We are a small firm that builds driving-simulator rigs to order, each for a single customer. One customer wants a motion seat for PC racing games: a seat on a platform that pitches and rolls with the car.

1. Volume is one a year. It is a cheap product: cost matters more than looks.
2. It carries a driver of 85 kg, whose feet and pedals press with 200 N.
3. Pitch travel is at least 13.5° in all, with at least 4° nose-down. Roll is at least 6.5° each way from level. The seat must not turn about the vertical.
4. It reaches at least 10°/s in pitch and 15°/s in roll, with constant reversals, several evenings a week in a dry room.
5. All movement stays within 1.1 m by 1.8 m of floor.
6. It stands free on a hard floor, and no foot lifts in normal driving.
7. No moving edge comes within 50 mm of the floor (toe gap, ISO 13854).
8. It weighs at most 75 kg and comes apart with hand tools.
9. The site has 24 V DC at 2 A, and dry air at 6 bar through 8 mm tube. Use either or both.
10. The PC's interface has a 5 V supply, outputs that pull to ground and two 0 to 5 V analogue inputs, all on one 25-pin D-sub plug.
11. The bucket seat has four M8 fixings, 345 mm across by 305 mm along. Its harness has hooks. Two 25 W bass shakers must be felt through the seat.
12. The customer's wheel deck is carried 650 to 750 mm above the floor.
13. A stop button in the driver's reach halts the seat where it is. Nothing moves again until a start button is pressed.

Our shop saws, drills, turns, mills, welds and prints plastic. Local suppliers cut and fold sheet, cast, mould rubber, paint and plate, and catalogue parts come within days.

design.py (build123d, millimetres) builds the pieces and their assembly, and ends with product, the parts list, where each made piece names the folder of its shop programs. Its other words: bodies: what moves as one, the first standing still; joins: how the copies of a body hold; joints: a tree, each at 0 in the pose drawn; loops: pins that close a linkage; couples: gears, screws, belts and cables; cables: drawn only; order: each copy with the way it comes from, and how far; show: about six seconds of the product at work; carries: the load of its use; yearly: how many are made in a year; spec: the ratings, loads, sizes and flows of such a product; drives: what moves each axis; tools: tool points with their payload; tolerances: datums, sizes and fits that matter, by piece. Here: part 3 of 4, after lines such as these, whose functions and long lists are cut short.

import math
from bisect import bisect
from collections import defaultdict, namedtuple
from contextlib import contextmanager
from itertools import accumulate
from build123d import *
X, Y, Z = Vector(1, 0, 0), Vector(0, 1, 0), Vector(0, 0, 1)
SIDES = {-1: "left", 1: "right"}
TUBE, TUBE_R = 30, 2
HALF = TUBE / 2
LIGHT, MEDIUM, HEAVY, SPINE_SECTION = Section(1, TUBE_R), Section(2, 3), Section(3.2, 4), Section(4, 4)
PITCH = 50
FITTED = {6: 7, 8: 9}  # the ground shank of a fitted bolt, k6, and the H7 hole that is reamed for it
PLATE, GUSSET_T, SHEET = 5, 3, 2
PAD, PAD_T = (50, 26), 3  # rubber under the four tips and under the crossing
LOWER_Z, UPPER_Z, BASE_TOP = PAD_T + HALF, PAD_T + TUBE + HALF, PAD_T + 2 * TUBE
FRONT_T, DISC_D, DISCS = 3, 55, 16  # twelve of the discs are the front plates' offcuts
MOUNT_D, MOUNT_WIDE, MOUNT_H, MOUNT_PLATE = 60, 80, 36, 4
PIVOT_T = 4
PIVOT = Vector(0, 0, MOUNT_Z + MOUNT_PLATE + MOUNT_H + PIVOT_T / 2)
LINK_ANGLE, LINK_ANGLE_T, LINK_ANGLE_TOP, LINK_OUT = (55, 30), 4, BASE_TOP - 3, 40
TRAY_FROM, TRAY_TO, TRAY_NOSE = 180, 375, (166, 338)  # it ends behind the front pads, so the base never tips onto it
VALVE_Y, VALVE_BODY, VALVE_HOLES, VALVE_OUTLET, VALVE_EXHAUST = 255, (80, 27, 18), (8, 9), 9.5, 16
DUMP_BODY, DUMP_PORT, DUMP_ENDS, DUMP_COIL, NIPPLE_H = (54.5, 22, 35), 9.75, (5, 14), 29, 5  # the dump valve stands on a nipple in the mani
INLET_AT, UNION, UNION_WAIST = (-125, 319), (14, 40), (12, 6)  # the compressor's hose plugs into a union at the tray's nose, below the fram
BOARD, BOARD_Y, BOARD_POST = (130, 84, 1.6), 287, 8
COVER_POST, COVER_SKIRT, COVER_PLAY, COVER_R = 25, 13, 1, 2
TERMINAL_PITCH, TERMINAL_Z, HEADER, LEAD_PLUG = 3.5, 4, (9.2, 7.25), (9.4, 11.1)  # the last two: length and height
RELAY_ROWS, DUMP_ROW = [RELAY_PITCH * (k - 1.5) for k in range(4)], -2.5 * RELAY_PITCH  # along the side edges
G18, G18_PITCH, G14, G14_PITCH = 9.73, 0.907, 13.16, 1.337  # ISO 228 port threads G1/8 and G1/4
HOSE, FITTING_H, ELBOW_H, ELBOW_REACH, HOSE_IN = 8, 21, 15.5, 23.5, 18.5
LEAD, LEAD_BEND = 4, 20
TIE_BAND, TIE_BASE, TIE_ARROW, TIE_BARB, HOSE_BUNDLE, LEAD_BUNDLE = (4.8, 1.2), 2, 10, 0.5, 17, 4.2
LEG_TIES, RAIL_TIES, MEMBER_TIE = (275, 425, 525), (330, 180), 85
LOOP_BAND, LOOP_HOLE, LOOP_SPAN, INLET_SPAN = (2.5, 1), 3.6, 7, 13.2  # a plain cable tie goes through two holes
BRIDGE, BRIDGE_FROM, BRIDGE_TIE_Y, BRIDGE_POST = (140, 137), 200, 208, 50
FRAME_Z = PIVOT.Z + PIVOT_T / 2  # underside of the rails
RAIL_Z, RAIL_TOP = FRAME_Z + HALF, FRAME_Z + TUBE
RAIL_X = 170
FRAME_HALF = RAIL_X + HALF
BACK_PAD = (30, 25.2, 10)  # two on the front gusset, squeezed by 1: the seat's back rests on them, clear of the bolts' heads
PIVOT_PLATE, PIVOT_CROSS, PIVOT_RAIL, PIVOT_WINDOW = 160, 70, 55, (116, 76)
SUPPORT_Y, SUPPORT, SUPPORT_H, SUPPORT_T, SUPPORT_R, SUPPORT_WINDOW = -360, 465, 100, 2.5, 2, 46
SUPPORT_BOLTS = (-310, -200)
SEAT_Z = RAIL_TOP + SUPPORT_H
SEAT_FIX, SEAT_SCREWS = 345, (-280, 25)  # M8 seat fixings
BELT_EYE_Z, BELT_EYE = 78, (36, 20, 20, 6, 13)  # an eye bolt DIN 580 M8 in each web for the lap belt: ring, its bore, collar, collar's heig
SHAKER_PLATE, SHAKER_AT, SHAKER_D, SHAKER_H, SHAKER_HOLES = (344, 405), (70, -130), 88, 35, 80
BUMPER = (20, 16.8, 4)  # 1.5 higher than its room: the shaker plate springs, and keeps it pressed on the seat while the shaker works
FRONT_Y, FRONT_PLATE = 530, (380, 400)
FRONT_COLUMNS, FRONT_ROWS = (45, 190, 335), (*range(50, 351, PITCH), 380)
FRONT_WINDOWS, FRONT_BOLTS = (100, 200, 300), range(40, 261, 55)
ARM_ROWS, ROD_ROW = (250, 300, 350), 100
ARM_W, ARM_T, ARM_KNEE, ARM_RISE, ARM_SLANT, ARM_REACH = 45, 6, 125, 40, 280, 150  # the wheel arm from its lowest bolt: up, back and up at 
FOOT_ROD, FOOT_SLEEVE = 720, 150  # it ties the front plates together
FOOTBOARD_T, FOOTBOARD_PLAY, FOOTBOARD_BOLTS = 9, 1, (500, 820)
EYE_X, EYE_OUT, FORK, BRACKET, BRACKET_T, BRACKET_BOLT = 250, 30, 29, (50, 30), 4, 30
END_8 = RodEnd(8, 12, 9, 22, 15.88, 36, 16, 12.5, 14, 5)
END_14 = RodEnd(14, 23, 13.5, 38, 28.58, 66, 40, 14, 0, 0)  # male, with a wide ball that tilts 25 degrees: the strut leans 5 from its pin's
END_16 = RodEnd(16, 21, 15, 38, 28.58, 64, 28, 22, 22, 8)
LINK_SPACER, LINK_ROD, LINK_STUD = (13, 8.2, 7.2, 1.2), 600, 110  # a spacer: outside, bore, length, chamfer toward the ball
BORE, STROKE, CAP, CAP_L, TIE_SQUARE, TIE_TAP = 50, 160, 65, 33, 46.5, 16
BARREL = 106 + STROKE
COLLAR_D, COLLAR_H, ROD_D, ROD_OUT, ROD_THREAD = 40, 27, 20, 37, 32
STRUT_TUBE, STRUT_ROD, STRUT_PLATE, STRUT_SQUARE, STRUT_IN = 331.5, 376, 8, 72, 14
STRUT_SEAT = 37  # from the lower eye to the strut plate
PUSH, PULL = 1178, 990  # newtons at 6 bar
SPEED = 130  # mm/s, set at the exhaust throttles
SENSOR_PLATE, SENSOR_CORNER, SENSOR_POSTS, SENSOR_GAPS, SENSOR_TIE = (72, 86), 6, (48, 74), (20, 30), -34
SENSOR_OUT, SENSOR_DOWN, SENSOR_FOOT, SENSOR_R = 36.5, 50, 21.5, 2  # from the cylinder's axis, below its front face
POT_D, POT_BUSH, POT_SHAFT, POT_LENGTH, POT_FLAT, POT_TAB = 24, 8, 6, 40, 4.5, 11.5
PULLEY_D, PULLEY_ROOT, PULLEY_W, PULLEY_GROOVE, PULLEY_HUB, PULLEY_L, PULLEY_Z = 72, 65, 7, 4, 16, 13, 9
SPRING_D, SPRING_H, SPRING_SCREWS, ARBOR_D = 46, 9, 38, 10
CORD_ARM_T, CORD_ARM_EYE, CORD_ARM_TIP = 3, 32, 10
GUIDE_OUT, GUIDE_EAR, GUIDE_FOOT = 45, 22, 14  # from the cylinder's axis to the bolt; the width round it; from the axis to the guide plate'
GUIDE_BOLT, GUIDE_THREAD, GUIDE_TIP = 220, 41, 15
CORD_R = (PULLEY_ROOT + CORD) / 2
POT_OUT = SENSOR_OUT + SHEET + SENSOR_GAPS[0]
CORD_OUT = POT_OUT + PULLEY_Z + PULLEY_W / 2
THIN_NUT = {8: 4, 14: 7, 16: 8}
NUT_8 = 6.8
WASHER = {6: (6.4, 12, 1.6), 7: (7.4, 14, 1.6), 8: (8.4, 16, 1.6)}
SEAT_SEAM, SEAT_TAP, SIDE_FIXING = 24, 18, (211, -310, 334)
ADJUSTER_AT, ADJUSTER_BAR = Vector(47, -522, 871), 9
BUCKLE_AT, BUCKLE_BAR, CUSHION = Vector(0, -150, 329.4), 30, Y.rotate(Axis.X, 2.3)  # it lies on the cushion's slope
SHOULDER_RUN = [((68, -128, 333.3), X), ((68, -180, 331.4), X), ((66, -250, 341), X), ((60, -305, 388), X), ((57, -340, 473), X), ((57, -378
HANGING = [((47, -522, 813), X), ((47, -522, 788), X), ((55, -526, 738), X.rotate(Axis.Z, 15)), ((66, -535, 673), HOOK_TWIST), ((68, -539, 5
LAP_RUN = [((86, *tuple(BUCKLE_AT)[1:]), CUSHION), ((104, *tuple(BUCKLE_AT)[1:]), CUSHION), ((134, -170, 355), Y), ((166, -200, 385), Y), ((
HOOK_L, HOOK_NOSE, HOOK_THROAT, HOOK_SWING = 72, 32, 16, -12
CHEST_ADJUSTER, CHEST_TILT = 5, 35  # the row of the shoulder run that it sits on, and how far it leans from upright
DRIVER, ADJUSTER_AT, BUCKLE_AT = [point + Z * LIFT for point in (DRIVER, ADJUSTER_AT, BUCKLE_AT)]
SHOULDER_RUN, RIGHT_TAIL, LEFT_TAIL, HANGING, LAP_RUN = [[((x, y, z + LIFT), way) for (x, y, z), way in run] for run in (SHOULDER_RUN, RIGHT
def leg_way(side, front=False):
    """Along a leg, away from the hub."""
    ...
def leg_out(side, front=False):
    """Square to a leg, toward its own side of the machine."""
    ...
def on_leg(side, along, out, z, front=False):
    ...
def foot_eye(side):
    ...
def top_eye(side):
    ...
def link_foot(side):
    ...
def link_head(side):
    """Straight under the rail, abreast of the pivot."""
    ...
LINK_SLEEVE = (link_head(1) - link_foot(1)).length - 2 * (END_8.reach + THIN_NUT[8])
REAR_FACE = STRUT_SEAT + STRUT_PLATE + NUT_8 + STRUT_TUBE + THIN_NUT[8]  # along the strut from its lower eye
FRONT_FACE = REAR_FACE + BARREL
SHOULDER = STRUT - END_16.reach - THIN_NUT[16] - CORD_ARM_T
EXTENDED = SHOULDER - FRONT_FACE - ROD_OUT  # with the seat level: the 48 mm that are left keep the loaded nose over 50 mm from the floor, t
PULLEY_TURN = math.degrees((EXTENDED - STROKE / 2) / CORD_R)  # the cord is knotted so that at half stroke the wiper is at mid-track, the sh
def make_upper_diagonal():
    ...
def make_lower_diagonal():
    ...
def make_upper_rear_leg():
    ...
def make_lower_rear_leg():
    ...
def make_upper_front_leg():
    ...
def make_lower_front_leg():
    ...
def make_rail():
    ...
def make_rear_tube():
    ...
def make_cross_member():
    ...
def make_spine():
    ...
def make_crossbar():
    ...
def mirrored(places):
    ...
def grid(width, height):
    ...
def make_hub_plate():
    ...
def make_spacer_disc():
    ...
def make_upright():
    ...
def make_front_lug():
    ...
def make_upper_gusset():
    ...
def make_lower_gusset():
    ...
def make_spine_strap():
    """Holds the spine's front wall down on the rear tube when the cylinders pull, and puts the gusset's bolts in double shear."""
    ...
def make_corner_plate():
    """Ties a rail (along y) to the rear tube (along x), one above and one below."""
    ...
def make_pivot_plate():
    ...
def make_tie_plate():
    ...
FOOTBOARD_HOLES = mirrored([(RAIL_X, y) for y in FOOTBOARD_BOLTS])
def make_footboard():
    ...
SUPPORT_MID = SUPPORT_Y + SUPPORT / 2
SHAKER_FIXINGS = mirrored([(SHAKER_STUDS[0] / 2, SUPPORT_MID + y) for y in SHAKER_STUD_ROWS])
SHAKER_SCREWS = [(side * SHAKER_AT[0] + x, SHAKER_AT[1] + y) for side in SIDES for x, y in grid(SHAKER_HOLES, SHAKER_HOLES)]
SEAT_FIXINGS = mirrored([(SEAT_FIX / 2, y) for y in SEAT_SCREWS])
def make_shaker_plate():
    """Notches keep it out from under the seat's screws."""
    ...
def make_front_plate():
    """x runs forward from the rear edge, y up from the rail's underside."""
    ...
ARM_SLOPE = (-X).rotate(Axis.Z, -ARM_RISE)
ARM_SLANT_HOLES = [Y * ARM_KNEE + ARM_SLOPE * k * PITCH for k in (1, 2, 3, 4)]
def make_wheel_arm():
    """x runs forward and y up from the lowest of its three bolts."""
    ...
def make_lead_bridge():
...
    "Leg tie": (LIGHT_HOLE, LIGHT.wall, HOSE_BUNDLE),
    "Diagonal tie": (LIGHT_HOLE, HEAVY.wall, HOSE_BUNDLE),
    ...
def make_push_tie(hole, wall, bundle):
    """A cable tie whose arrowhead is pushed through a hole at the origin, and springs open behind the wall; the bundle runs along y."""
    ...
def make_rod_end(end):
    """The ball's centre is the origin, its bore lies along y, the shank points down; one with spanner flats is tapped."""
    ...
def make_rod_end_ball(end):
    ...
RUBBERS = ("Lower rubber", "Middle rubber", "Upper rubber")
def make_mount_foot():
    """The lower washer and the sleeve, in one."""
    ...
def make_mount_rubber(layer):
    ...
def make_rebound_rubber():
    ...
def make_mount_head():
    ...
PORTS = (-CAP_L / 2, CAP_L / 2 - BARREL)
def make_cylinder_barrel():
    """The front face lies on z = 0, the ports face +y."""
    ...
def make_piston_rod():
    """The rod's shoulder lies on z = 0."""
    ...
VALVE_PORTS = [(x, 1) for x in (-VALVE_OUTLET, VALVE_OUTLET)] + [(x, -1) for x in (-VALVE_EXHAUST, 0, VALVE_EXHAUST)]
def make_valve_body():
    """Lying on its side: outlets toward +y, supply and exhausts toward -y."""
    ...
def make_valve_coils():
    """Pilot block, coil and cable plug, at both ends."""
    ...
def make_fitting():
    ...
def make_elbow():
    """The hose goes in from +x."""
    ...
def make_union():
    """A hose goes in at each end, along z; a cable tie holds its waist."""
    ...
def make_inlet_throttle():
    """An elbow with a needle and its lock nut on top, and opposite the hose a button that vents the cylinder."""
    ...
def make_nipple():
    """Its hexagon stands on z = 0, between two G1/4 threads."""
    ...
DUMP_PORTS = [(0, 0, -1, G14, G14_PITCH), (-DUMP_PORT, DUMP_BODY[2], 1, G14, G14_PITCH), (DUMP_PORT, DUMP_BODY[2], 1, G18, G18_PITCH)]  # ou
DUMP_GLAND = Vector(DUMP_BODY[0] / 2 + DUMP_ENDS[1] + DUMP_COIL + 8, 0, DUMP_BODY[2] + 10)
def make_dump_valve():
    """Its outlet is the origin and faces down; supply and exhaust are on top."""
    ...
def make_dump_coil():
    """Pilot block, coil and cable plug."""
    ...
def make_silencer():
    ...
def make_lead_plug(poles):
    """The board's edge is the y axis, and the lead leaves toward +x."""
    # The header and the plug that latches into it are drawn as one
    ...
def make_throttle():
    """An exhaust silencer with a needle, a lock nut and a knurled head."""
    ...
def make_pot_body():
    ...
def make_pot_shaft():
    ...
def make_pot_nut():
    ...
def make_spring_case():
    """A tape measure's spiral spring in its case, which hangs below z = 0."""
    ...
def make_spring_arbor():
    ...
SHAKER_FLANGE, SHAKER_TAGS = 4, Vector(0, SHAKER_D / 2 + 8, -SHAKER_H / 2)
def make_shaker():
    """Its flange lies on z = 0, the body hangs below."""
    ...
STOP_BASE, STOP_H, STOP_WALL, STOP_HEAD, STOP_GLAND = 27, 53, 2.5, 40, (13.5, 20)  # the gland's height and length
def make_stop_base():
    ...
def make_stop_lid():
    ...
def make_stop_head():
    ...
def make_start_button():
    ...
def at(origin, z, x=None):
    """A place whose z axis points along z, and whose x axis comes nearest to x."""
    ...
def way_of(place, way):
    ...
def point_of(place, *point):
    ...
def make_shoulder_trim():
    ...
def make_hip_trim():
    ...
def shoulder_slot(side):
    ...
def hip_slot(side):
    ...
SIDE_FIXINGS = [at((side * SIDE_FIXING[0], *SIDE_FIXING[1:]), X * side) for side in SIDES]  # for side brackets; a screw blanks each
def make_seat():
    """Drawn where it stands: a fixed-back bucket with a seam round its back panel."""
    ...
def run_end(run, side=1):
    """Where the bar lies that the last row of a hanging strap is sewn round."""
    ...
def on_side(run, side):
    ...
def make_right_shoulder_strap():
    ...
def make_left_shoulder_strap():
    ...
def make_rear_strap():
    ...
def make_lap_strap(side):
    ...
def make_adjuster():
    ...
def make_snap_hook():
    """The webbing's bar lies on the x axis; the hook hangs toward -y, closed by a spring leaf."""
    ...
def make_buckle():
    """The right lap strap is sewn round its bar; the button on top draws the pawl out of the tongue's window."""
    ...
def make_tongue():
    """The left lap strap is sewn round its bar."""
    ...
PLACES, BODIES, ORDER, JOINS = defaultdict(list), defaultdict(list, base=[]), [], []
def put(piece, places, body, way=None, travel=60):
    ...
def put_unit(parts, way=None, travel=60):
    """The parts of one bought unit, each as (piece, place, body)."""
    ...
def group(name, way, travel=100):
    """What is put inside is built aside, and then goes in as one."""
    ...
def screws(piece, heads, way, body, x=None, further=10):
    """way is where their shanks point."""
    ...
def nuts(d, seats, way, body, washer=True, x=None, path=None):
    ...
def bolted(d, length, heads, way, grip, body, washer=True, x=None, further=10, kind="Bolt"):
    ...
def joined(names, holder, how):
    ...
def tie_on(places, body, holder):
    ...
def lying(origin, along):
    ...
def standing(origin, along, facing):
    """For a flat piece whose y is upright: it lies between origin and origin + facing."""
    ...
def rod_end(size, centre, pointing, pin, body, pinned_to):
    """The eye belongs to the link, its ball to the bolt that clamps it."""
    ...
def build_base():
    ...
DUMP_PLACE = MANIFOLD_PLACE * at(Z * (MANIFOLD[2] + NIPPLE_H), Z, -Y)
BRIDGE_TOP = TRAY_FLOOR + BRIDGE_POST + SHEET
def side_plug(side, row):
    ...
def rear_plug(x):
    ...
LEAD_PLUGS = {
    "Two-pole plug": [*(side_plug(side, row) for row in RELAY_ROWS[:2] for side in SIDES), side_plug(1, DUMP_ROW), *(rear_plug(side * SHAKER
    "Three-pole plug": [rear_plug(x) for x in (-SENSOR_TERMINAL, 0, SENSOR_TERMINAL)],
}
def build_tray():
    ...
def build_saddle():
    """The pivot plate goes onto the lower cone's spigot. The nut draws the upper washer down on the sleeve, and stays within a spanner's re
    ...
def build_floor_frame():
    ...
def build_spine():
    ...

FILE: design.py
SHAKER_Z = SEAT_Z - SUPPORT_T - SHEET


def build_seat():
    """The seat lies on its back: its screws go straight in through the supports' lower flanges, and the shaker plate then goes onto its own studs."""
    trims = [(piece, slot(side), "frame") for piece, slot in (("Shoulder trim", shoulder_slot), ("Hip trim", hip_slot)) for side in SIDES]
    put_unit([("Seat", Location(), "frame"), *trims])
    for side, fixing in zip(SIDES, SIDE_FIXINGS):
        out, eye = X * side, Vector(side * FRAME_HALF, SUPPORT_MID + SUPPORT_EYES[0][0], RAIL_TOP + BELT_EYE_Z)
        put("Button screw M8x12", fixing, "frame", out)
        with group(f"{SIDES[side]} support", -Z):
            support = put("Seat support", lying((side * FRAME_HALF, SUPPORT_MID, RAIL_TOP), Y * side), "frame")[0]
            joined(put("Clinch stud M4x12", [at((x, y, SEAT_Z), -Z) for x, y in SHAKER_FIXINGS if x * side > 0], "frame", Z, 20), support, "press")
            put("Eye bolt", at(eye, out, Z), "frame", out, 20)
            nuts(8, [eye - out * SUPPORT_T], -out, "frame", False, Z)
        seats = [Vector(side * SEAT_FIX / 2, y, SEAT_Z - SUPPORT_T) for y in SEAT_SCREWS]
        put("Washer M8", [at(seat, -Z) for seat in seats], "frame", [-out * 40, -Z * 120])
        screws("Socket screw M8x20", [seat - Z * WASHER[8][2] for seat in seats], Z, "frame", further=SUPPORT_H)
    with group("shakers", [-Z * 14, Y * 620]):
        shaker_plate = put("Shaker plate", Pos(0, 0, SHAKER_Z), "frame")[0]
        put("Bass shaker", [Pos(side * SHAKER_AT[0], SHAKER_AT[1], SHAKER_Z) for side in SIDES], "frame", -Z)
        joined(put("Bumper", [at((side * SHAKER_AT[0], SHAKER_AT[1], SHAKER_Z + SHEET), -Z) for side in SIDES], "frame", Z), shaker_plate, "glue")
        screws("Button screw M4x16", [Vector(x, y, SHAKER_Z + SHEET) for x, y in SHAKER_SCREWS], -Z, "frame")
        nuts(4, [Vector(x, y, SHAKER_Z - SHAKER_FLANGE) for x, y in SHAKER_SCREWS], -Z, "frame", False)
    nuts(4, [Vector(x, y, SHAKER_Z) for x, y in SHAKER_FIXINGS], -Z, "frame", False)


def build_frame():
    """Frame and seat are put together on the bench, and lowered onto the saddle."""
    with group("seat frame", Z):
        build_floor_frame()
        build_spine()
        with group("seat", [Vector(0, 30, 30), Z * 900]):
            build_seat()
        bolted(6, 45, [Vector(side * RAIL_X, y, FRAME_Z) for side in SIDES for y in SUPPORT_BOLTS], Z, TUBE + SUPPORT_T, "frame", x=Y)
    bolted(6, 50, [Vector(x, y, FRAME_Z - PIVOT_T) for x, y in grid(2 * RAIL_X, 2 * PIVOT_RAIL)], Z, PIVOT_T + TUBE + SUPPORT_T, "frame", x=Y)


ARM_FACE = at((FRAME_HALF, FRONT_Y + FRONT_COLUMNS[0], FRAME_Z + ARM_ROWS[0]), X, Y)  # the outside of the right wheel arm
SHELF_PLACE = ARM_FACE * Pos(STOP_HEEL)
STOP_PLACE = SHELF_PLACE * at((STOP_MIDDLE[0], 0, STOP_MIDDLE[1]), Y, -Z)

def build_front():
    arm_y, face = FRONT_Y + FRONT_COLUMNS[0], FRAME_HALF + FRONT_T
    rod = Vector(0, FRONT_Y + FRONT_COLUMNS[2], FRAME_Z + ROD_ROW)
    for side in SIDES:
        out = X * side
        if side > 0:
            with group("foot rod", X, 200):
                put("Foot rod", at(rod + X * FOOT_ROD / 2, X), "frame")
                put("Foot spreader", at(rod - X * FOOT_SPREADER / 2, X), "frame", X, FOOT_ROD)
                for k in SIDES:
                    put("Thin nut M8", at(rod + X * k * FOOT_SPREADER / 2, X * k), "frame", X * k, 200)
        put("Front plate", standing(Vector(side * FRAME_HALF, FRONT_Y, FRAME_Z), Y, out * FRONT_T), "frame", out, 200)
        seats = [Vector(side * (FRAME_HALF - TUBE), FRONT_Y + y, RAIL_Z) for y in FRONT_BOLTS]
        put("Washer M6", [at(seat, -out) for seat in seats], "frame", -out, 30)
        bolted(6, 50, [seat - out * WASHER[6][2] for seat in seats], out, WASHER[6][2] + TUBE + FRONT_T, "frame")
    put("Footboard", Pos(0, 0, RAIL_TOP), "frame", Y, 450)
    bolted(6, 50, [Vector(x, y, FRAME_Z) for x, y in FOOTBOARD_HOLES], Z, TUBE + FOOTBOARD_T, "frame", x=Y)
    for side in SIDES:
        out = X * side
        put("Wheel arm", standing(Vector(side * FRAME_HALF, arm_y, FRAME_Z + ARM_ROWS[0]), Y, -out * ARM_T), "frame", -out)
        screws("Bolt M8x40", [Vector(side * face, arm_y, FRAME_Z + z) for z in ARM_ROWS], -out, "frame")
        for z in ARM_ROWS:
            nuts(8, [Vector(side * (FRAME_HALF - ARM_T), arm_y, FRAME_Z + z)], -out, "frame", path=[-out * 60, Z * 500])
        put("Nut M8", at(rod + out * face, out), "frame", out, 200)
        put("Foot sleeve", at(rod + out * (face + NUT_8), out), "frame", out, 200)
        nuts(8, [rod + out * (face + NUT_8 + FOOT_SLEEVE)], out, "frame", False)
    put("Stop plate", SHELF_PLACE, "frame", X)
    bolted(6, 25, [point_of(SHELF_PLACE, hole.X, hole.Y, -ARM_T) for hole in STOP_BOLTS], X, ARM_T + GUSSET_T, "frame")
    put("Stop base", STOP_PLACE, "frame", Z)
    screws("Button screw M4x16", [point_of(SHELF_PLACE, x, STOP_WALL, z) for x, z in STOP_SCREWS], -Z, "frame", further=STOP_BASE)
    nuts(4, [point_of(SHELF_PLACE, x, -GUSSET_T, z) for x, z in STOP_SCREWS], -Z, "frame", False)
    put_unit([(piece, STOP_PLACE, "frame") for piece in ("Stop lid", "Stop head", "Start button")], Z)


def build_harness():
    """The straps are threaded through the seat's slots and round the bars of their fittings; each shoulder strap is sewn to its half of the lap belt."""
    # With nobody in the seat the hooks hang unclipped. In use the lap hooks go into the supports' eye bolts, and the rear one through a window of the lower gusset.
    put_unit([(piece, at(BUCKLE_AT, X.cross(CUSHION), CUSHION), "frame") for piece in ("Buckle", "Tongue")], Z, 700)
    put("Adjuster", at(ADJUSTER_AT, -Y, X), "frame", -Y)
    put("Snap hook", run_end(HANGING) * Rot(HOOK_SWING, 0, 0), "frame", -Y)
    for side in SIDES:
        put("Snap hook", run_end(LAP_RUN, side), "frame", X * side)
        put("Adjuster", at(on_side(SHOULDER_RUN, side)[CHEST_ADJUSTER][0], Y.rotate(Axis.X, CHEST_TILT), X), "frame", Y, 700)
    for piece in ("Left lap strap", "Right lap strap", "Left shoulder strap", "Right shoulder strap", "Rear strap"):
        put(piece, Location(), "frame", {"in_place": "threaded"})
    JOINS.append(["Buckle-1", "Seat-1", "rests"])
    JOINS.extend([f"{hand} shoulder strap-1", f"{hand} lap strap-1", "sew"] for hand in ("Left", "Right"))


def strut_place(side):
    """From the lower eye: z along the cylinder, y toward the outside."""
    up = top_eye(side) - foot_eye(side)
    return at(foot_eye(side), up, leg_out(side).cross(up))


def sensor_place(side):
    """On the cylinder's front face, with x toward the seat."""
    return strut_place(side) * Location((0, 0, FRONT_FACE), (0, 0, 90 + 90 * side))


def sensor_level(side, out):
    """On the pulley's axis, so far out from the cylinder's."""
    return sensor_place(side) * at((out, 0, -SENSOR_DOWN), X, Y)


def build_sensor(side):
    body, wheel = f"{SIDES[side]} barrel", f"{SIDES[side]} pulley"
    first, second, third = (sensor_level(side, out) for out in (SENSOR_OUT, POT_OUT, POT_OUT + SHEET + SENSOR_GAPS[1]))
    out, posts, turned = way_of(first, Z), grid(*SENSOR_POSTS), Rot(0, 0, PULLEY_TURN)
    put("Sensor bracket", first, body)
    put("Short standoff", [first * Pos(x, y, SHEET) for x, y in posts], body, out)
    screws("Button screw M4x8", [point_of(first, x, y, 0) for x, y in posts], out, body)
    with group(f"{SIDES[side]} potentiometer", out):
        pot_plate = put("Pot plate", second, body)[0]
        tie_on(second * at((0, SENSOR_TIE, 0), -Z), body, pot_plate)
        put_unit([("Potentiometer", second, body), ("Pot shaft", second * turned, wheel)], -out)
        put("Pot nut", second * Pos(0, 0, SHEET), body, out)
    put("Long standoff", [second * Pos(x, y, SHEET) for x, y in posts], body, out)
    put("Pulley", second * turned * Pos(0, 0, PULLEY_Z), wheel, out)
    put("Set screw M3x6", second * turned * at((0, POT_FLAT - POT_SHAFT / 2 + 6, PULLEY_Z + PULLEY_SCREW_Z), Y), wheel, way_of(second * turned, Y))
    with group(f"{SIDES[side]} spring", out):
        put("Spring plate", third, body)
        put_unit([("Spring case", third, body), ("Spring arbor", third * turned, wheel)], -out)
        screws("Button screw M3x8", [point_of(third, k * SPRING_SCREWS / 2, 0, SHEET) for k in SIDES], -out, body)
    screws("Button screw M4x8", [point_of(third, x, y, SHEET) for x, y in posts], -out, body)


def build_strut(side):
    """Each rod is locked in the rear cap and clamped in the plate by nuts of its own, so the rods carry both push and pull."""
    place, body = strut_place(side), f"{SIDES[side]} barrel"
    up, square, top = way_of(place, Z), grid(TIE_SQUARE, TIE_SQUARE), STRUT_SEAT + STRUT_PLATE
    put("Strut rod", [place * Pos(x, y, REAR_FACE + STRUT_IN) for x, y in square], body, -up)
    for piece, z in (("Thin nut M8", REAR_FACE - THIN_NUT[8]), ("Strut tube", top + NUT_8), ("Nut M8", top)):
        put(piece, [place * Pos(x, y, z) for x, y in square], body, -up, STRUT_ROD)
    with group(f"{SIDES[side]} foot", -up):
        put_unit(rod_end(14, foot_eye(side), -up, leg_out(side), body, "base"))
        put("Thin nut M14", place * Pos(0, 0, STRUT_SEAT - THIN_NUT[14]), body, up)
        put("Strut plate", place * Pos(0, 0, STRUT_SEAT), body, up)
        nuts(14, [point_of(place, 0, 0, top)], up, body, False, way_of(place, X))
    nuts(8, [point_of(place, x, y, STRUT_SEAT) for x, y in square], -up, body, False)


def build_guide(side):
    place, body, rod = sensor_place(side), f"{SIDES[side]} barrel", f"{SIDES[side]} rod"
    up, arm_z = way_of(place, Z), SHOULDER - FRONT_FACE
    with group(f"{SIDES[side]} guide", -way_of(place, X)):
        guide_plate = put("Guide plate", place, body)[0]
        joined(put("Guide bush", place * Pos(-GUIDE_OUT, 0, CORD_ARM_T), body, up, 20), guide_plate, "press")
    screws("Socket screw M8x12", [point_of(place, x, y, CORD_ARM_T) for x, y in GUIDE_SCREWS], -up, body)
    put("Guide bolt", place * at((-GUIDE_OUT, 0, arm_z + GUIDE_TIP - GUIDE_BOLT), -Z, Y), rod, -up, GUIDE_BOLT)
    put("Nut M8", place * Pos(-GUIDE_OUT, 0, arm_z - NUT_8), rod, up, 30)
    put("Cord arm", place * Pos(0, 0, arm_z), rod, up)
    nuts(8, [point_of(place, -GUIDE_OUT, 0, arm_z + CORD_ARM_T)], up, rod, False)


def build_cylinder(side):
    """Built on the bench, stood between the uprights and swung forward into the crossbar's fork."""
    name, place, out = SIDES[side], strut_place(side), leg_out(side)
    body, rod, up = f"{name} barrel", f"{name} rod", way_of(place, Z)
    with group(f"{name} cylinder", {"turn": {"at": foot_eye(side), "axis": X, "angle": 6}, "path": [Z * 60, -Y * 200]}):
        put_unit([("Cylinder barrel", place * Pos(0, 0, FRONT_FACE), body), ("Piston rod", place * Pos(0, 0, SHOULDER), rod)])
        build_strut(side)
        put("Inlet throttle", [place * at((0, CAP / 2, FRONT_FACE + z), Y, -Z) for z in PORTS], body, way_of(place, Y), 20)
        with group(f"{name} sensor", way_of(sensor_place(side), X)):
            build_sensor(side)
        screws("Socket screw M8x12", [point_of(sensor_place(side), TIE_SQUARE / 2, k * TIE_SQUARE / 2, SHEET) for k in SIDES], -up, body)
        build_guide(side)
        put("Rod nut", place * Pos(0, 0, SHOULDER + CORD_ARM_T), rod, up)
        put_unit(rod_end(16, top_eye(side), up, X, rod, "frame"), up)
    put("Foot spacer", [at(foot_eye(side) + out * k * HALF, -out * k) for k in SIDES], "base", leg_way(side))
    bolted(14, 60, [foot_eye(side) + out * (HALF + PLATE)], -out, TUBE + 2 * PLATE, "base", False, leg_way(side))
    put("Eye spacer", [at(top_eye(side) + X * k * FORK / 2, -X * k) for k in SIDES], "frame", -Y)
    bolted(16, 60, [top_eye(side) + X * side * (FORK / 2 + BRACKET_T)], -X * side, FORK + 2 * BRACKET_T, "frame", False, Z)


def build_link(side):
    """The link is offered up from the side; then a bolt goes up through its foot and a stud through its head."""
    foot, head, body, out = link_foot(side), link_head(side), f"{SIDES[side]} link", leg_out(side)
    way, middle, grip = (head - foot).normalized(), (head + foot) / 2, END_8.wide / 2 + LINK_SPACER[2]
    top = RAIL_TOP + SUPPORT_T
    put("Link spacer", at(foot - Z * grip, Z), "base", out)
    with group(body, out):
        put("Link rod", at(middle + way * LINK_ROD / 2, way), body)
        put("Link sleeve", at(middle - way * LINK_SLEEVE / 2, way), body, way, LINK_ROD)
        for end, outward, pinned_to in ((foot, -way, "base"), (head, way, "frame")):
            put("Thin nut M8", at(middle + outward * LINK_SLEEVE / 2, outward), body, outward)
            put_unit(rod_end(8, end, outward, Z, body, pinned_to), outward)
    screws("Bolt M8x45", [foot - Z * (grip + LINK_ANGLE_T)], Z, "base", leg_way(side))
    put("Link spacer", at(foot + Z * grip, -Z), "base", Z, 30)
    nuts(8, [foot + Z * grip], Z, "base", False, leg_way(side))
    put("Link spacer", at(head + Z * grip, -Z), "frame", X * side)
    put("Nut M8", at(head + Z * grip, Z), "frame", X * side)
    put("Link stud", Pos(head.X, 0, top + 12), "frame", -Z, LINK_STUD + 10)
    nuts(8, [Vector(head.X, 0, top)], Z, "frame", False, Y)
    put("Link spacer", at(head - Z * grip, Z), "frame", -Z)
    nuts(8, [head - Z * grip], -Z, "frame", False)


# The stop button's lead is tied to the wheel arm, the front plate and the rail's underside: each tie, its place, and what it is pushed into.
STOP_TIES = [
    ("Arm tie", ARM_FACE * at(ARM_SLANT_HOLES[1], Z, (-ARM_SLOPE).cross(Z)), "Wheel arm-2"),
    ("Plate tie", ARM_FACE * at((0, ROD_ROW + PITCH - ARM_ROWS[0], FRONT_T), Z, -X), "Front plate-2"),
    *(("Rail tie", at((RAIL_X, y, FRAME_Z), -Z, X), "Rail-2") for y in RAIL_TIES),
]
SHAKER_TIES = {side: Pos(side * MEMBER_TIE, PIVOT_CROSS, RAIL_TOP) for side in SIDES}


def push_tie(piece, place, body, holder):
    JOINS.append([put(piece, place, body, way_of(place, Z), 25)[0], holder, "snap"])


def build_ties():
    for side, piece, tube in zip(SIDES, ("Leg tie", "Diagonal tie"), ("Lower rear leg-1", "Lower diagonal-1")):
        for along in LEG_TIES:
            push_tie(piece, at(on_leg(side, along, HALF, LOWER_Z), leg_out(side), Z), "base", tube)
        push_tie("Member tie", SHAKER_TIES[side], "frame", "Cross member-2")
    for piece, place, holder in STOP_TIES:
        push_tie(piece, place, "frame", holder)


build_base()
build_tray()
build_saddle()
build_frame()
for side in SIDES:
    build_cylinder(side)
    build_link(side)
build_front()
build_ties()
build_harness()


def copies(piece, shape):
    return [place * shape for place in PLACES[piece]]


if __name__ == "__main__":
    assembly = Compound(children=[
        *copies("Upper diagonal", make_upper_diagonal()),  # Upper diagonal
        *copies("Lower diagonal", make_lower_diagonal()),  # Lower diagonal
        *copies("Upper rear leg", make_upper_rear_leg()),  # Upper rear leg
        *copies("Lower rear leg", make_lower_rear_leg()),  # Lower rear leg
        *copies("Upper front leg", make_upper_front_leg()),  # Upper front leg
        *copies("Lower front leg", make_lower_front_leg()),  # Lower front leg
        *copies("Crush sleeve", make_crush_sleeve()),  # Crush sleeve
        *copies("Rail sleeve", make_rail_sleeve()),  # Rail sleeve
        *copies("Stud sleeve", make_stud_sleeve()),  # Stud sleeve
        *copies("Hub plate", make_hub_plate()),  # Hub plate
        *copies("Spacer disc", make_spacer_disc()),  # Spacer disc
        *copies("Upright", make_upright()),  # Upright
        *copies("Link bracket", make_link_bracket()),  # Link bracket
        *copies("Front lug", make_front_lug()),  # Front lug
        *copies("Valve tray", make_valve_tray()),  # Valve tray
        *copies("Lead bridge", make_lead_bridge()),  # Lead bridge
        *copies("Manifold", make_manifold()),  # Manifold
        *copies("Relay board", make_relay_board()),  # Relay board
        *copies("Board cover", make_board_cover()),  # Board cover
        *copies("Pivot plate", make_pivot_plate()),  # Pivot plate
        *copies("Cross member", make_cross_member()),  # Cross member
        *copies("Rail", make_rail()),  # Rail
        *copies("Seat support", make_seat_support()),  # Seat support
        *copies("Tie plate", make_tie_plate()),  # Tie plate
        *copies("Footboard", make_footboard()),  # Footboard
        *copies("Rear tube", make_rear_tube()),  # Rear tube
        *copies("Corner sleeve", make_corner_sleeve()),  # Corner sleeve
        *copies("Corner plate", make_corner_plate()),  # Corner plate
        *copies("Spine", make_spine()),  # Spine
        *copies("Lower gusset", make_lower_gusset()),  # Lower gusset
        *copies("Spine strap", make_spine_strap()),  # Spine strap
        *copies("Upper gusset", make_upper_gusset()),  # Upper gusset
        *copies("Crossbar", make_crossbar()),  # Crossbar
        *copies("Bracket sleeve", make_bracket_sleeve()),  # Bracket sleeve
        *copies("Cylinder bracket", make_cylinder_bracket()),  # Cylinder bracket
        *copies("Front plate", make_front_plate()),  # Front plate
        *copies("Wheel arm", make_wheel_arm()),  # Wheel arm
        *copies("Stop plate", make_stop_plate()),  # Stop plate
        *copies("Foot spreader", make_foot_spreader()),  # Foot spreader
        *copies("Foot sleeve", make_foot_sleeve()),  # Foot sleeve
        *copies("Shaker plate", make_shaker_plate()),  # Shaker plate
        *copies("Strut tube", make_strut_tube()),  # Strut tube
        *copies("Strut plate", make_strut_plate()),  # Strut plate
        *copies("Foot spacer", make_foot_spacer()),  # Foot spacer
        *copies("Eye spacer", make_eye_spacer()),  # Eye spacer
        *copies("Link sleeve", make_link_sleeve()),  # Link sleeve
        *copies("Link spacer", make_link_spacer()),  # Link spacer
        *copies("Sensor bracket", make_sensor_bracket()),  # Sensor bracket
        *copies("Pot plate", make_pot_plate()),  # Pot plate
        *copies("Spring plate", make_spring_plate()),  # Spring plate
        *copies("Pulley", make_pulley()),  # Pulley
        *copies("Cord arm", make_cord_arm()),  # Cord arm
        *copies("Guide plate", make_guide_plate()),  # Guide plate
        *copies("Seat", make_seat()),  # Seat
        *copies("Shoulder trim", make_shoulder_trim()),  # Shoulder trim
        *copies("Hip trim", make_hip_trim()),  # Hip trim
        *copies("Left shoulder strap", make_left_shoulder_strap()),  # Left shoulder strap
        *copies("Right shoulder strap", make_right_shoulder_strap()),  # Right shoulder strap
        *copies("Rear strap", make_rear_strap()),  # Rear strap
        *copies("Adjuster", make_adjuster()),  # Adjuster
        *copies("Buckle", make_buckle()),  # Buckle
        *copies("Tongue", make_tongue()),  # Tongue
        *copies("Snap hook", make_snap_hook()),  # Snap hook
        *copies("Mount foot", make_mount_foot()),  # Mount foot
        *copies("Lower rubber", make_mount_rubber(0)),  # Lower rubber
        *copies("Middle rubber", make_mount_rubber(1)),  # Middle rubber
        *copies("Upper rubber", make_mount_rubber(2)),  # Upper rubber
        *copies("Rebound rubber", make_rebound_rubber()),  # Rebound rubber
        *copies("Mount head", make_mount_head()),  # Mount head
        *copies("Cylinder barrel", make_cylinder_barrel()),  # Cylinder barrel
        *copies("Piston rod", make_piston_rod()),  # Piston rod
        *copies("Valve body", make_valve_body()),  # Valve body
        *copies("Valve coils", make_valve_coils()),  # Valve coils
        *copies("Throttle", make_throttle()),  # Throttle
        *copies("Inlet throttle", make_inlet_throttle()),  # Inlet throttle
        *copies("Dump valve", make_dump_valve()),  # Dump valve
        *copies("Dump coil", make_dump_coil()),  # Dump coil
        *copies("Silencer", make_silencer()),  # Silencer
        *copies("Nipple", make_nipple()),  # Nipple
        *copies("Two-pole plug", make_lead_plug(2)),  # Two-pole plug
        *copies("Three-pole plug", make_lead_plug(3)),  # Three-pole plug
        *copies("Pot shaft", make_pot_shaft()),  # Pot shaft
        *copies("Pot nut", make_pot_nut()),  # Pot nut
        *copies("Spring case", make_spring_case()),  # Spring case
        *copies("Spring arbor", make_spring_arbor()),  # Spring arbor
        *copies("Stop base", make_stop_base()),  # Stop base
        *copies("Stop lid", make_stop_lid()),  # Stop lid
        *copies("Stop head", make_stop_head()),  # Stop head
        *copies("Start button", make_start_button()),  # Start button
        *copies("Tube plug", make_tube_plug(LIGHT)),  # Tube plug
        *copies("Rail plug", make_tube_plug(MEDIUM)),  # Rail plug
        *copies("Diagonal plug", make_tube_plug(HEAVY)),  # Diagonal plug
        *copies("Bumper", make_bumper(*BUMPER)),  # Bumper
        *copies("Back pad", make_bumper(*BACK_PAD)),  # Back pad
        *copies("Floor pad", make_floor_pad()),  # Floor pad
        *copies("Guide bush", make_guide_bush()),  # Guide bush
        *copies("Cable tie", make_cable_tie(LOOP_SPAN, LEAD_BUNDLE)),  # Cable tie
        *copies("Inlet tie", make_cable_tie(INLET_SPAN, (UNION[0] + UNION_WAIST[0]) / 2)),  # Inlet tie
        *copies("Leg tie", make_push_tie(*PUSH_TIES["Leg tie"])),  # Leg tie
        *copies("Diagonal tie", make_push_tie(*PUSH_TIES["Diagonal tie"])),  # Diagonal tie
        *copies("Member tie", make_push_tie(*PUSH_TIES["Member tie"])),  # Member tie
        *copies("Rail tie", make_push_tie(*PUSH_TIES["Rail tie"])),  # Rail tie
        *copies("Plate tie", make_push_tie(*PUSH_TIES["Plate tie"])),  # Plate tie
        *copies("Arm tie", make_push_tie(*PUSH_TIES["Arm tie"])),  # Arm tie
        *copies("Left lap strap", make_lap_strap(-1)),  # Left lap strap
        *copies("Right lap strap", make_lap_strap(1)),  # Right lap strap
        *copies("Hose fitting", make_fitting()),  # Hose fitting
        *copies("Hose elbow", make_elbow()),  # Hose elbow
        *copies("Inlet union", make_union()),  # Inlet union
        *copies("Potentiometer", make_pot_body()),  # Potentiometer
        *copies("Bass shaker", make_shaker()),  # Bass shaker
        *copies("Rod end 8", make_rod_end(END_8)),  # Rod end 8
        *copies("Ball 8", make_rod_end_ball(END_8)),  # Ball 8
        *copies("Rod end 14", make_rod_end(END_14)),  # Rod end 14
        *copies("Ball 14", make_rod_end_ball(END_14)),  # Ball 14
        *copies("Rod end 16", make_rod_end(END_16)),  # Rod end 16
        *copies("Ball 16", make_rod_end_ball(END_16)),  # Ball 16
        *copies("Link rod", make_threaded_rod(8, LINK_ROD)),  # Link rod
        *copies("Link stud", make_threaded_rod(8, LINK_STUD)),  # Link stud
        *copies("Strut rod", make_threaded_rod(8, STRUT_ROD)),  # Strut rod
        *copies("Foot rod", make_threaded_rod(8, FOOT_ROD)),  # Foot rod
        *copies("Short standoff", make_standoff(4, SENSOR_GAPS[0])),  # Short standoff
        *copies("Long standoff", make_standoff(4, SENSOR_GAPS[1], 8)),  # Long standoff
        *copies("Board post", make_standoff(3, BOARD_POST)),  # Board post
        *copies("Cover post", make_standoff(3, COVER_POST, 6)),  # Cover post
        *copies("Bridge post", make_standoff(4, BRIDGE_POST)),  # Bridge post
        *copies("Eye bolt", make_eye_bolt()),  # Eye bolt
        *copies("Guide bolt", make_bolt(8, GUIDE_BOLT)),  # Guide bolt
        *copies("Fitted bolt M6x48", make_fitted_bolt(6, 48)),  # Fitted bolt M6x48
        *copies("Fitted bolt M6x50", make_fitted_bolt(6, 50)),  # Fitted bolt M6x50
        *copies("Fitted bolt M8x50", make_fitted_bolt(8, 50)),  # Fitted bolt M8x50
        *copies("Bolt M6x25", make_bolt(6, 25)),  # Bolt M6x25
        *copies("Bolt M6x45", make_bolt(6, 45)),  # Bolt M6x45
        *copies("Bolt M6x50", make_bolt(6, 50)),  # Bolt M6x50
        *copies("Bolt M6x55", make_bolt(6, 55)),  # Bolt M6x55
        *copies("Bolt M6x70", make_bolt(6, 70)),  # Bolt M6x70
        *copies("Bolt M8x40", make_bolt(8, 40)),  # Bolt M8x40
        *copies("Bolt M8x45", make_bolt(8, 45)),  # Bolt M8x45
        *copies("Bolt M14x60", make_bolt(14, 60)),  # Bolt M14x60
        *copies("Bolt M16x60", make_bolt(16, 60)),  # Bolt M16x60
        *copies("Socket screw M6x50", make_socket_screw(6, 50)),  # Socket screw M6x50
        *copies("Socket screw M8x12", make_socket_screw(8, 12)),  # Socket screw M8x12
        *copies("Socket screw M8x20", make_socket_screw(8, 20)),  # Socket screw M8x20
        *copies("Nib bolt M10x150", make_nib_bolt(10, 150)),  # Nib bolt M10x150
        *copies("Button screw M3x5", make_button_screw(3, 5)),  # Button screw M3x5
        *copies("Button screw M3x8", make_button_screw(3, 8)),  # Button screw M3x8
        *copies("Clinch stud M3x45", make_clinch_stud(*VALVE_STUD)),  # Clinch stud M3x45
        *copies("Clinch stud M4x12", make_clinch_stud(4, 12)),  # Clinch stud M4x12
        *copies("Button screw M4x8", make_button_screw(4, 8)),  # Button screw M4x8
        *copies("Button screw M4x16", make_button_screw(4, 16)),  # Button screw M4x16
        *copies("Button screw M8x12", make_button_screw(8, 12)),  # Button screw M8x12
        *copies("Set screw M3x6", make_threaded_rod(3, 6)),  # Set screw M3x6
        *copies("Nut M8", make_nut(8, NUT_8)),  # Nut M8
        *copies("Thin nut M8", make_nut(8, THIN_NUT[8])),  # Thin nut M8
        *copies("Thin nut M14", make_nut(14, THIN_NUT[14])),  # Thin nut M14
        *copies("Rod nut", make_nut(16, THIN_NUT[16])),  # Rod nut
        *copies("Lock nut M3", make_lock_nut(3)),  # Lock nut M3
        *copies("Lock nut M4", make_lock_nut(4)),  # Lock nut M4
        *copies("Lock nut M6", make_lock_nut(6)),  # Lock nut M6
        *copies("Lock nut M8", make_lock_nut(8)),  # Lock nut M8
        *copies("Lock nut M10", make_lock_nut(10)),  # Lock nut M10
        *copies("Lock nut M14", make_lock_nut(14)),  # Lock nut M14
        *copies("Lock nut M16", make_lock_nut(16)),  # Lock nut M16
        *copies("Washer M6", make_washer(6)),  # Washer M6
        *copies("Shank washer", make_washer(FITTED[6])),  # Shank washer
        *copies("Washer M8", make_washer(8)),  # Washer M8
    ])


# ================================================================ The product
def made(names, material, finish):
    return {name: {"folder": name.lower().replace(" ", "_"), "material": material, "finish": finish} for name in names.split(", ")}


def bought(name, material, finish, grams, threads=()):
    return {"bought": name, "material": material, "finish": finish, "grams": grams, **({"threads": list(threads)} if threads else {})}


def tapped(d, pitch, start, end, male=False):
    return {"male": male, "d": d, "pitch": pitch, "from": start, "to": end}


def stud(d, pitch, start, end):
    return tapped(d, pitch, start, end, True)


def pillar(d, length, grams, lower=None):
    """Tapped from both ends; lower is how much of it the lower screw has."""
    return bought(f"brass pillar M{d} x {length}, tapped through", "brass", "brass", grams, [tapped(d, THREAD_PITCH[d], [0, 0, z], [0, 0, lower or length / 2]) for z in (0, length)])


def male_pillar(d, length, thread, grams):
    threads = [stud(d, THREAD_PITCH[d], [0, 0, -1], [0, 0, -thread]), tapped(d, THREAD_PITCH[d], [0, 0, length], [0, 0, length - thread])]
    return bought(f"brass pillar M{d} x {length} with a stud {thread} long", "brass", "brass", grams, threads)


def fitted_bolt(d, length, grams):
    return bought(f"fitted bolt M{d} x {length} as DIN 609, shank {FITTED[d]} k6, 8.8", "steel 8.8", "zinc steel", grams, [stud(d, THREAD_PITCH[d], [0, 0, FITTED_THREAD - length], [0, 0, -length])])


THREAD_PITCH = {3: 0.5, 4: 0.7, 6: 1, 8: 1.25}
# Bolts and threaded rod are grade 8.8. Screws and rods in tapped holes go in with medium thread locker.
STANDARDS = {"Bolt": "ISO4017", "Socket screw": "ISO4762", "Button screw": "ISO7380", "Clinch stud": "STUD", "Set screw": "ISO4026", "Lock nut": "ISO10511", "Thin nut": "ISO4035", "Nut": "ISO4032", "Washer": "ISO7089"}
BARE_STEEL, CLOTH = "#8c8880 steel", "#26282a fabric"
MOUNT = "truck cab mount, load cone 80 x 40 on its washer and sleeve, for an M10 through bolt, 4 kN"
REBOUND = "truck cab mount, rebound cone 80 x 40 on its washer, 4 kN"
CYLINDER = "ISO air cylinder 50 x 160, magnetic piston, 1178 N at 6 bar"
VALVE = "pneumatic solenoid valve 5/3, G1/8, 24 V DC 3 W, closed middle"
DUMP = "pneumatic solenoid valve 3/2, G1/4, 24 V DC 3 W, closed at rest"

POT = "conductive-plastic potentiometer 24 mm, 10k linear, D shaft 6 x 40, M8, 340 degrees, 10 million cycles"
SPRING = "tape-measure spiral spring in its case, 0.1 N m"
STOP = "control station 68 x 106: emergency stop with a 40 mm head, 1 NC, and start button, 1 NO, 3 A"
SEAT = "racing bucket seat, fixed back, black cloth, M8 fixings"
HARNESS = "three-point racing harness, 48 mm webbing, push-button buckle, snap hooks"

PIECES = {
    **made("Upper diagonal, Lower diagonal, Rail, Rear tube, Spine, Wheel arm, Pivot plate, Front plate, Spacer disc", "structural steel S355", BARE_STEEL),
    **made("Upper rear leg, Lower rear leg, Upper front leg, Lower front leg, Cross member, Crossbar, Crush sleeve, Rail sleeve, Stud sleeve", "mild steel S235", BARE_STEEL),
    **made("Hub plate, Upright, Front lug, Upper gusset, Lower gusset, Spine strap, Corner plate, Cord arm, Guide plate", "mild steel S235", BARE_STEEL),
    **made("Seat support, Link bracket, Cylinder bracket, Link sleeve", "mild steel S235", BARE_STEEL),
    **made("Link spacer, Foot spacer, Eye spacer", "free-cutting steel 11SMnPb30", "steel"),
    **made("Strut tube, Foot sleeve, Foot spreader, Bracket sleeve, Corner sleeve, Pulley, Manifold", "aluminium 6061-T6", "aluminium"),
    **made("Valve tray, Lead bridge, Board cover, Tie plate, Shaker plate, Stop plate, Strut plate, Sensor bracket, Pot plate, Spring plate", "aluminium 5052-H32", "aluminium"),
    **made("Footboard", "plywood", "plywood"),
    **made("Relay board", "FR4", "green"),
    "Seat": bought(SEAT, "glass-fibre shell, upholstered", CLOTH, 7800, [
        *(tapped(8, 1.25, [x, y, SEAT_Z], [x, y, SEAT_Z + SEAT_TAP]) for x, y in SEAT_FIXINGS),
        *(tapped(8, 1.25, place.position, point_of(place, 0, 0, -SEAT_TAP)) for place in SIDE_FIXINGS)]),
    **{name: bought(SEAT, "ABS", "#c9cfcb plastic", 70) for name in ("Shoulder trim", "Hip trim")},
    **{name: bought(HARNESS, "fabric", "#3a3a38 fabric", grams) for name, grams in (("Left shoulder strap", 70), ("Right shoulder strap", 70), ("Left lap strap", 30), ("Right lap strap", 30), ("Rear strap", 60))},
    "Adjuster": bought(HARNESS, "steel", "blackened steel", 20),
    "Buckle": bought(HARNESS, "steel and plastic", "black plastic", 145),
    "Tongue": bought(HARNESS, "steel", "zinc steel", 29),
    "Snap hook": bought(HARNESS, "steel", "zinc steel", 63),
    "Mount foot": bought(MOUNT, "zinc steel", "blackened steel", 222),
    **{name: bought(MOUNT, "rubber NR, 55 Shore A", "black rubber", grams) for name, grams in zip(RUBBERS, (35, 45, 58))},
    "Rebound rubber": bought(REBOUND, "rubber NR, 55 Shore A", "black rubber", 136),
    "Mount head": bought(REBOUND, "zinc steel", "zinc steel", 86),
    "Cylinder barrel": bought(CYLINDER, "aluminium", "anodised aluminium", 1330, [
        *(tapped(8, 1.25, [x, y, z], [x, y, z + deep]) for x, y in grid(TIE_SQUARE, TIE_SQUARE) for z, deep in ((0, -TIE_TAP), (-BARREL, TIE_TAP))),
        *(tapped(G14, G14_PITCH, [0, CAP / 2, z], [0, CAP / 2 - 10, z]) for z in PORTS)]),
    "Piston rod": bought(CYLINDER, "chromed steel C45", "chrome", 765, [stud(16, 1.5, [0, 0, 0], [0, 0, ROD_THREAD])]),
    "Valve body": bought(VALVE, "aluminium", "aluminium", 78, [tapped(G18, G18_PITCH, [x, side * VALVE_BODY[1] / 2, VALVE_BODY[2] / 2], [x, side * (VALVE_BODY[1] / 2 - 8), VALVE_BODY[2] / 2]) for x, side in VALVE_PORTS]),
    "Valve coils": bought(VALVE, "PA6 over copper", "black plastic", 122),
    "Dump valve": bought(DUMP, "aluminium", "aluminium", 112, [tapped(d, pitch, [x, 0, z], [x, 0, z - way * 10]) for x, z, way, d, pitch in DUMP_PORTS]),
    "Dump coil": bought(DUMP, "PA6 over copper", "black plastic", 70),
    "Nipple": bought("hexagon nipple G1/4, set in thread sealant", "brass", "nickel", 18, [stud(G14, G14_PITCH, [0, 0, z], [0, 0, z + way * 7]) for z, way in ((0, -1), (NIPPLE_H, 1))]),
    "Silencer": bought("exhaust silencer G1/8", "brass and sintered bronze", "brass", 7, [stud(G18, G18_PITCH, [0, 0, 0], [0, 0, -6])]),
    "Inlet throttle": bought("one-way throttle G1/4, meter-in, 8 mm tube, with lock nut and pressure release button", "brass and PBT", "black plastic", 38, [stud(G14, G14_PITCH, [0, 0, 0], [0, 0, -7])]),
    **{name: bought(f"pluggable terminal block, {poles} poles at 3.5 mm, 8 A, coded, with its header", "PA6 and brass", "green plastic", poles) for poles, name in enumerate(LEAD_PLUGS, 2)},
    "Hose fitting": bought("push-in pneumatic fitting G1/8, 8 mm tube, straight, 10 bar", "brass", "nickel", 17, [stud(G18, G18_PITCH, [0, 0, 0], [0, 0, -6])]),
    "Hose elbow": bought("push-in elbow G1/4, 8 mm tube, swivelling, 10 bar", "brass and PBT", "black plastic", 22, [stud(G14, G14_PITCH, [0, 0, 0], [0, 0, -7])]),
    "Inlet union": bought("push-in pneumatic union, straight, 8 mm tube both ends, 10 bar", "PBT", "black plastic", 7),
    "Throttle": bought("exhaust throttle and silencer G1/8, adjustable, with lock nut", "brass and sintered bronze", "brass", 11, [stud(G18, G18_PITCH, [0, 0, 0], [0, 0, -6])]),
    "Potentiometer": bought(POT, "zinc steel", "zinc steel", 20, [stud(POT_BUSH, 0.75, [0, 0, 1], [0, 0, POT_BUSH])]),
    "Pot shaft": bought(POT, "aluminium", "aluminium", 3),
    "Pot nut": bought("panel nut M8 x 0.75", "brass", "nickel", 1.5, [tapped(POT_BUSH, 0.75, [0, 0, 0], [0, 0, 2.5])]),
    "Spring case": bought(SPRING, "ABS and spring steel", "black plastic", 25, [tapped(3, 0.5, [x, 0, 0], [x, 0, -SPRING_H]) for x, _ in mirrored([(SPRING_SCREWS / 2, 0)])]),
    "Spring arbor": bought(SPRING, "acetal (POM)", "white plastic", 1),
    "Bass shaker": bought("bass shaker 25 W, 4 ohm", "aluminium and ferrite", "black paint", 650),
    "Stop base": bought(STOP, "ABS", "light grey plastic", 80),
    "Stop lid": bought(STOP, "ABS", "yellow plastic", 90),
    "Stop head": bought(STOP, "PA6", "red plastic", 14),
    "Start button": bought(STOP, "PA6", "green plastic", 5),
    **{name: bought(f"tube end plug or cap, plug for tube 30 x 30 x {'3-4.5' if section == HEAVY else '1-2.5'}", "polyethylene", "black plastic", 5) for section, name in PLUGS.items()},
    **{name: bought(f"push-mount cable tie 4.8 x 150, for a {hole} mm hole in {wall} mm", "PA6", "black plastic", 1) for name, (hole, wall, _) in PUSH_TIES.items()},
    **{name: {**bought("cable tie 2.5 x 100, nylon, 80 N", "PA6", "black plastic", 0.3), "flexible": True} for name in ("Cable tie", "Inlet tie")},
    **{name: {"bought": f"FOOT {wide}x{high}"} for name, (wide, _, high) in (("Bumper", BUMPER), ("Back pad", BACK_PAD))},
    "Floor pad": bought(f"self-adhesive anti-slip pad {PAD[0]} x {PAD[1]} x {PAD_T}, 200 kg", "rubber NBR, 70 Shore A", "black rubber", 5),
    "Guide bush": bought("flanged plain bush 8 x 10 x 5.5, flange 15, plastic", "acetal (POM)", "light grey plastic", 0.4),
    "Guide bolt": bought(f"hexagon bolt DIN 931 M8 x {GUIDE_BOLT}, plain shank, stainless A2", "stainless steel 304", "stainless steel", 91, [stud(8, 1.25, [0, 0, GUIDE_THREAD - GUIDE_BOLT], [0, 0, -GUIDE_BOLT])]),
    "Nib bolt M10x150": bought("countersunk nib bolt DIN 604 M10 x 150, 8.8", "steel 8.8", "zinc steel", 96, [stud(10, 1.5, [0, 0, NIB_BOLT_THREAD - 150], [0, 0, -150])]),
    "Eye bolt": bought("eye bolt DIN580 M8, 140 kg, steel C15E, zinc-plated", "forged steel C15E", "zinc steel", 47, [stud(8, 1.25, [0, 0, -BELT_EYE[4]], [0, 0, 0])]),
    **{f"Fitted bolt M{d}x{length}": fitted_bolt(d, length, grams) for d, length, grams in ((6, 48, 16), (6, 50, 16), (8, 50, 29))},
    "Shank washer": bought("plain washer DIN 125 A 7.4, 7.4 x 14 x 1.6, 200 HV, zinc-plated", "steel", "zinc steel", 1.4),
    "Short standoff": pillar(4, SENSOR_GAPS[0], 5.6),
    "Bridge post": pillar(4, BRIDGE_POST, 14),
    "Board post": pillar(3, BOARD_POST, 1.4, 3.3),
    "Long standoff": male_pillar(4, SENSOR_GAPS[1], 8, 10.8),
    "Cover post": male_pillar(3, COVER_POST, 6, 5.4),
    **{name: {"bought": f"ROD M8x{length}"} for name, length in (("Link rod", LINK_ROD), ("Link stud", LINK_STUD), ("Strut rod", STRUT_ROD), ("Foot rod", FOOT_ROD))},
    "Rod nut": {"bought": "ISO4035 M16x1.5"},
    **{name: {"bought": f"{STANDARDS[kind]} {size}"} for name in PLACES for kind, _, size in [name.rpartition(" ")] if kind in STANDARDS},
}
for end, pitch, rating, grams in ((END_8, 1.25, 10, (33, 10)), (END_14, 2, 24, (110, 63)), (END_16, 1.5, 28.5, (157, 53))):
    unit = f"{'female' if end.flats else 'wide-angle male'} rod end M{end.bore} x {pitch}, right-hand, bore {end.bore}, {rating} kN"
    PIECES[f"Rod end {end.bore}"] = bought(unit, "zinc steel", "zinc steel", grams[0], [tapped(end.bore, pitch, [0, 0, -end.reach], [0, 0, end.thread - end.reach], not end.flats)])
    PIECES[f"Ball {end.bore}"] = bought(unit, "bearing steel", "chrome", grams[1])

# The rubber mount is the pivot, and has no hinges: it bends for roll and pitch, whose ranges the cylinders' end caps set; the full roll comes with 3 degrees of backward pitch.
SHEAR_ARM = X * (MOUNT_D / 2 - 5)
JOINTS = [
    {"name": "rubber shear left", "type": "hinge", "on": "base", "moves": "lower rubber", "at": PIVOT - SHEAR_ARM - Z * 10, "axis": Z, "range": [-5, 5], "flexes": "Lower rubber-1"},
    {"name": "rubber shear right", "type": "hinge", "on": "lower rubber", "moves": "middle rubber", "at": PIVOT + SHEAR_ARM - Z * 5, "axis": Z, "range": [-5, 5], "flexes": "Lower rubber-1"},
    {"name": "roll", "type": "hinge", "on": "middle rubber", "moves": "upper rubber", "at": PIVOT, "axis": Y, "range": [-12, 12], "after": {"pitch": 3}, "flexes": "Middle rubber-1"},
    {"name": "pitch", "type": "hinge", "on": "upper rubber", "moves": "frame", "at": PIVOT, "axis": X, "range": [-4.6, 10.5], "flexes": "Upper rubber-1"},
]
LOOPS, DRIVES, COUPLES = [], [], []
for number, (side, name) in enumerate(SIDES.items(), 1):
    up = way_of(strut_place(side), Z)
    pulley = sensor_level(side, CORD_OUT)
    JOINTS += [
        {"name": f"{name} foot", "type": "ball", "on": "base", "moves": f"{name} barrel", "at": foot_eye(side), "axis": up, "range": [-14, 14]},
        {"name": f"{name} cylinder", "type": "slide", "on": f"{name} barrel", "moves": f"{name} rod", "at": point_of(strut_place(side), 0, 0, FRONT_FACE), "axis": up, "range": [-EXTENDED, STROKE - EXTENDED]},
        {"name": f"{name} sensor", "type": "hinge", "on": f"{name} barrel", "moves": f"{name} pulley", "at": pulley.position, "axis": way_of(pulley, Z)},
        {"name": f"{name} link", "type": "ball", "on": "base", "moves": f"{name} link", "at": link_foot(side), "axis": (link_head(side) - link_foot(side)).normalized(), "range": [-14, 14]},
    ]
    LOOPS += [{"between": [f"{name} rod", "frame"], "type": "ball", "at": top_eye(side), "axis": X}, {"between": [f"{name} link", "frame"], "type": "ball", "at": link_head(side), "axis": Z}]
    DRIVES.append({"joint": f"{name} cylinder", "by": [f"Cylinder barrel-{number}", f"Piston rod-{number}"], "rated": PULL, "peak": PUSH, "speed": SPEED})
    COUPLES.append({"follows": f"{name} sensor", "drive": f"{name} cylinder", "ratio": math.degrees(1 / CORD_R), "cable": True})


# ---- Hoses, leads and cords
def cable(d, finish, first, last, *runs):
    """Each run is a body and the points that it holds; first and last are the ways of the two ends. A point may come with its own way."""
    held = [(body, *((point, None) if isinstance(point, Vector) else point)) for body, points in runs for point in points]
    line = [point for _, point, _ in held]
    ways = [first, *((b - a).normalized() / (b - a).length + (c - b).normalized() / (c - b).length for a, b, c in zip(line, line[1:], line[2:])), last]
    return {"d": d, "finish": finish, "through": [[body, point, (own or way).normalized()] for (body, point, own), way in zip(held, ways)]}


def down_the_leg(side, crossing, out, z):
    """Over a front leg, under the hub plate, and through the ties on a rear leg; out and z are from the middle of the bundle."""
    middle, over = HALF + TIE_BASE + 0.5 + HOSE_BUNDLE / 2, BASE_TOP + HOSE
    swing = crossing - TRAY_FROM
    return [
        (on_leg(side, crossing, 0, over, True), leg_out(side, True)),
        on_leg(side, crossing - 30, 45 + swing / 2, 40, True),
        (Vector(side * (100 + swing / 2), -20, LOWER_Z + z), -Y),
        *((on_leg(side, along, middle + out, LOWER_Z + z), leg_way(side)) for along in LEG_TIES),
    ]


def in_plug(place):
    return point_of(place, LEAD_PLUG[0], 0, TERMINAL_Z)


def to_rear_terminal(x):
    """Through a tie on the bridge."""
    return [(Vector(x, BRIDGE_TIE_Y, BRIDGE_TOP + LEAD_BUNDLE / 2), Y), in_plug(rear_plug(x))]


def u_turn(start, end, out):
    """From a gland to a plug that both face out."""
    way, apex = (end - start - out * (end - start).dot(out)).normalized(), max(start.dot(out), end.dot(out)) + LEAD_BEND
    return [start, *((point + way * k * LEAD_BEND + out * (apex - point.dot(out)), way) for point, k in ((start, 1), (end, -1))), end]


def over_the_member(side):
    """A shaker's lead comes down ahead of the front cross member, and hangs in a loop over the hub."""
    x, y = side * MEMBER_TIE, PIVOT_CROSS + HALF
    return [(Vector(x, y, RAIL_TOP + LEAD), Y), (Vector(x, y + LEAD_BEND, RAIL_Z), -Z), (Vector(x - side * 25, y + 40, FRAME_Z - 25), Vector(-side * 0.7, 0.7, -0.5))]


def in_tie(place):
    return point_of(place, 0, 0, TIE_BASE + 0.5 + LEAD_BUNDLE / 2), way_of(place, Y)


HOSE_FINISH, LEAD_FINISH = "#30343a plastic", "dark grey rubber"
DUMP_LOOP = [(Vector(121, 220, 91), Vector(-0.45, 0, -1)), (Vector(109, 235, 76), Vector(-0.5, 0.85, -0.2)), (Vector(95, 254, 75), Vector(-0.75, 0.65, 0))]
CABLES = [cable(LEAD, LEAD_FINISH, -Y, -X, ("base", [point_of(DUMP_PLACE, *DUMP_GLAND), *DUMP_LOOP, in_plug(side_plug(1, DUMP_ROW))]))]
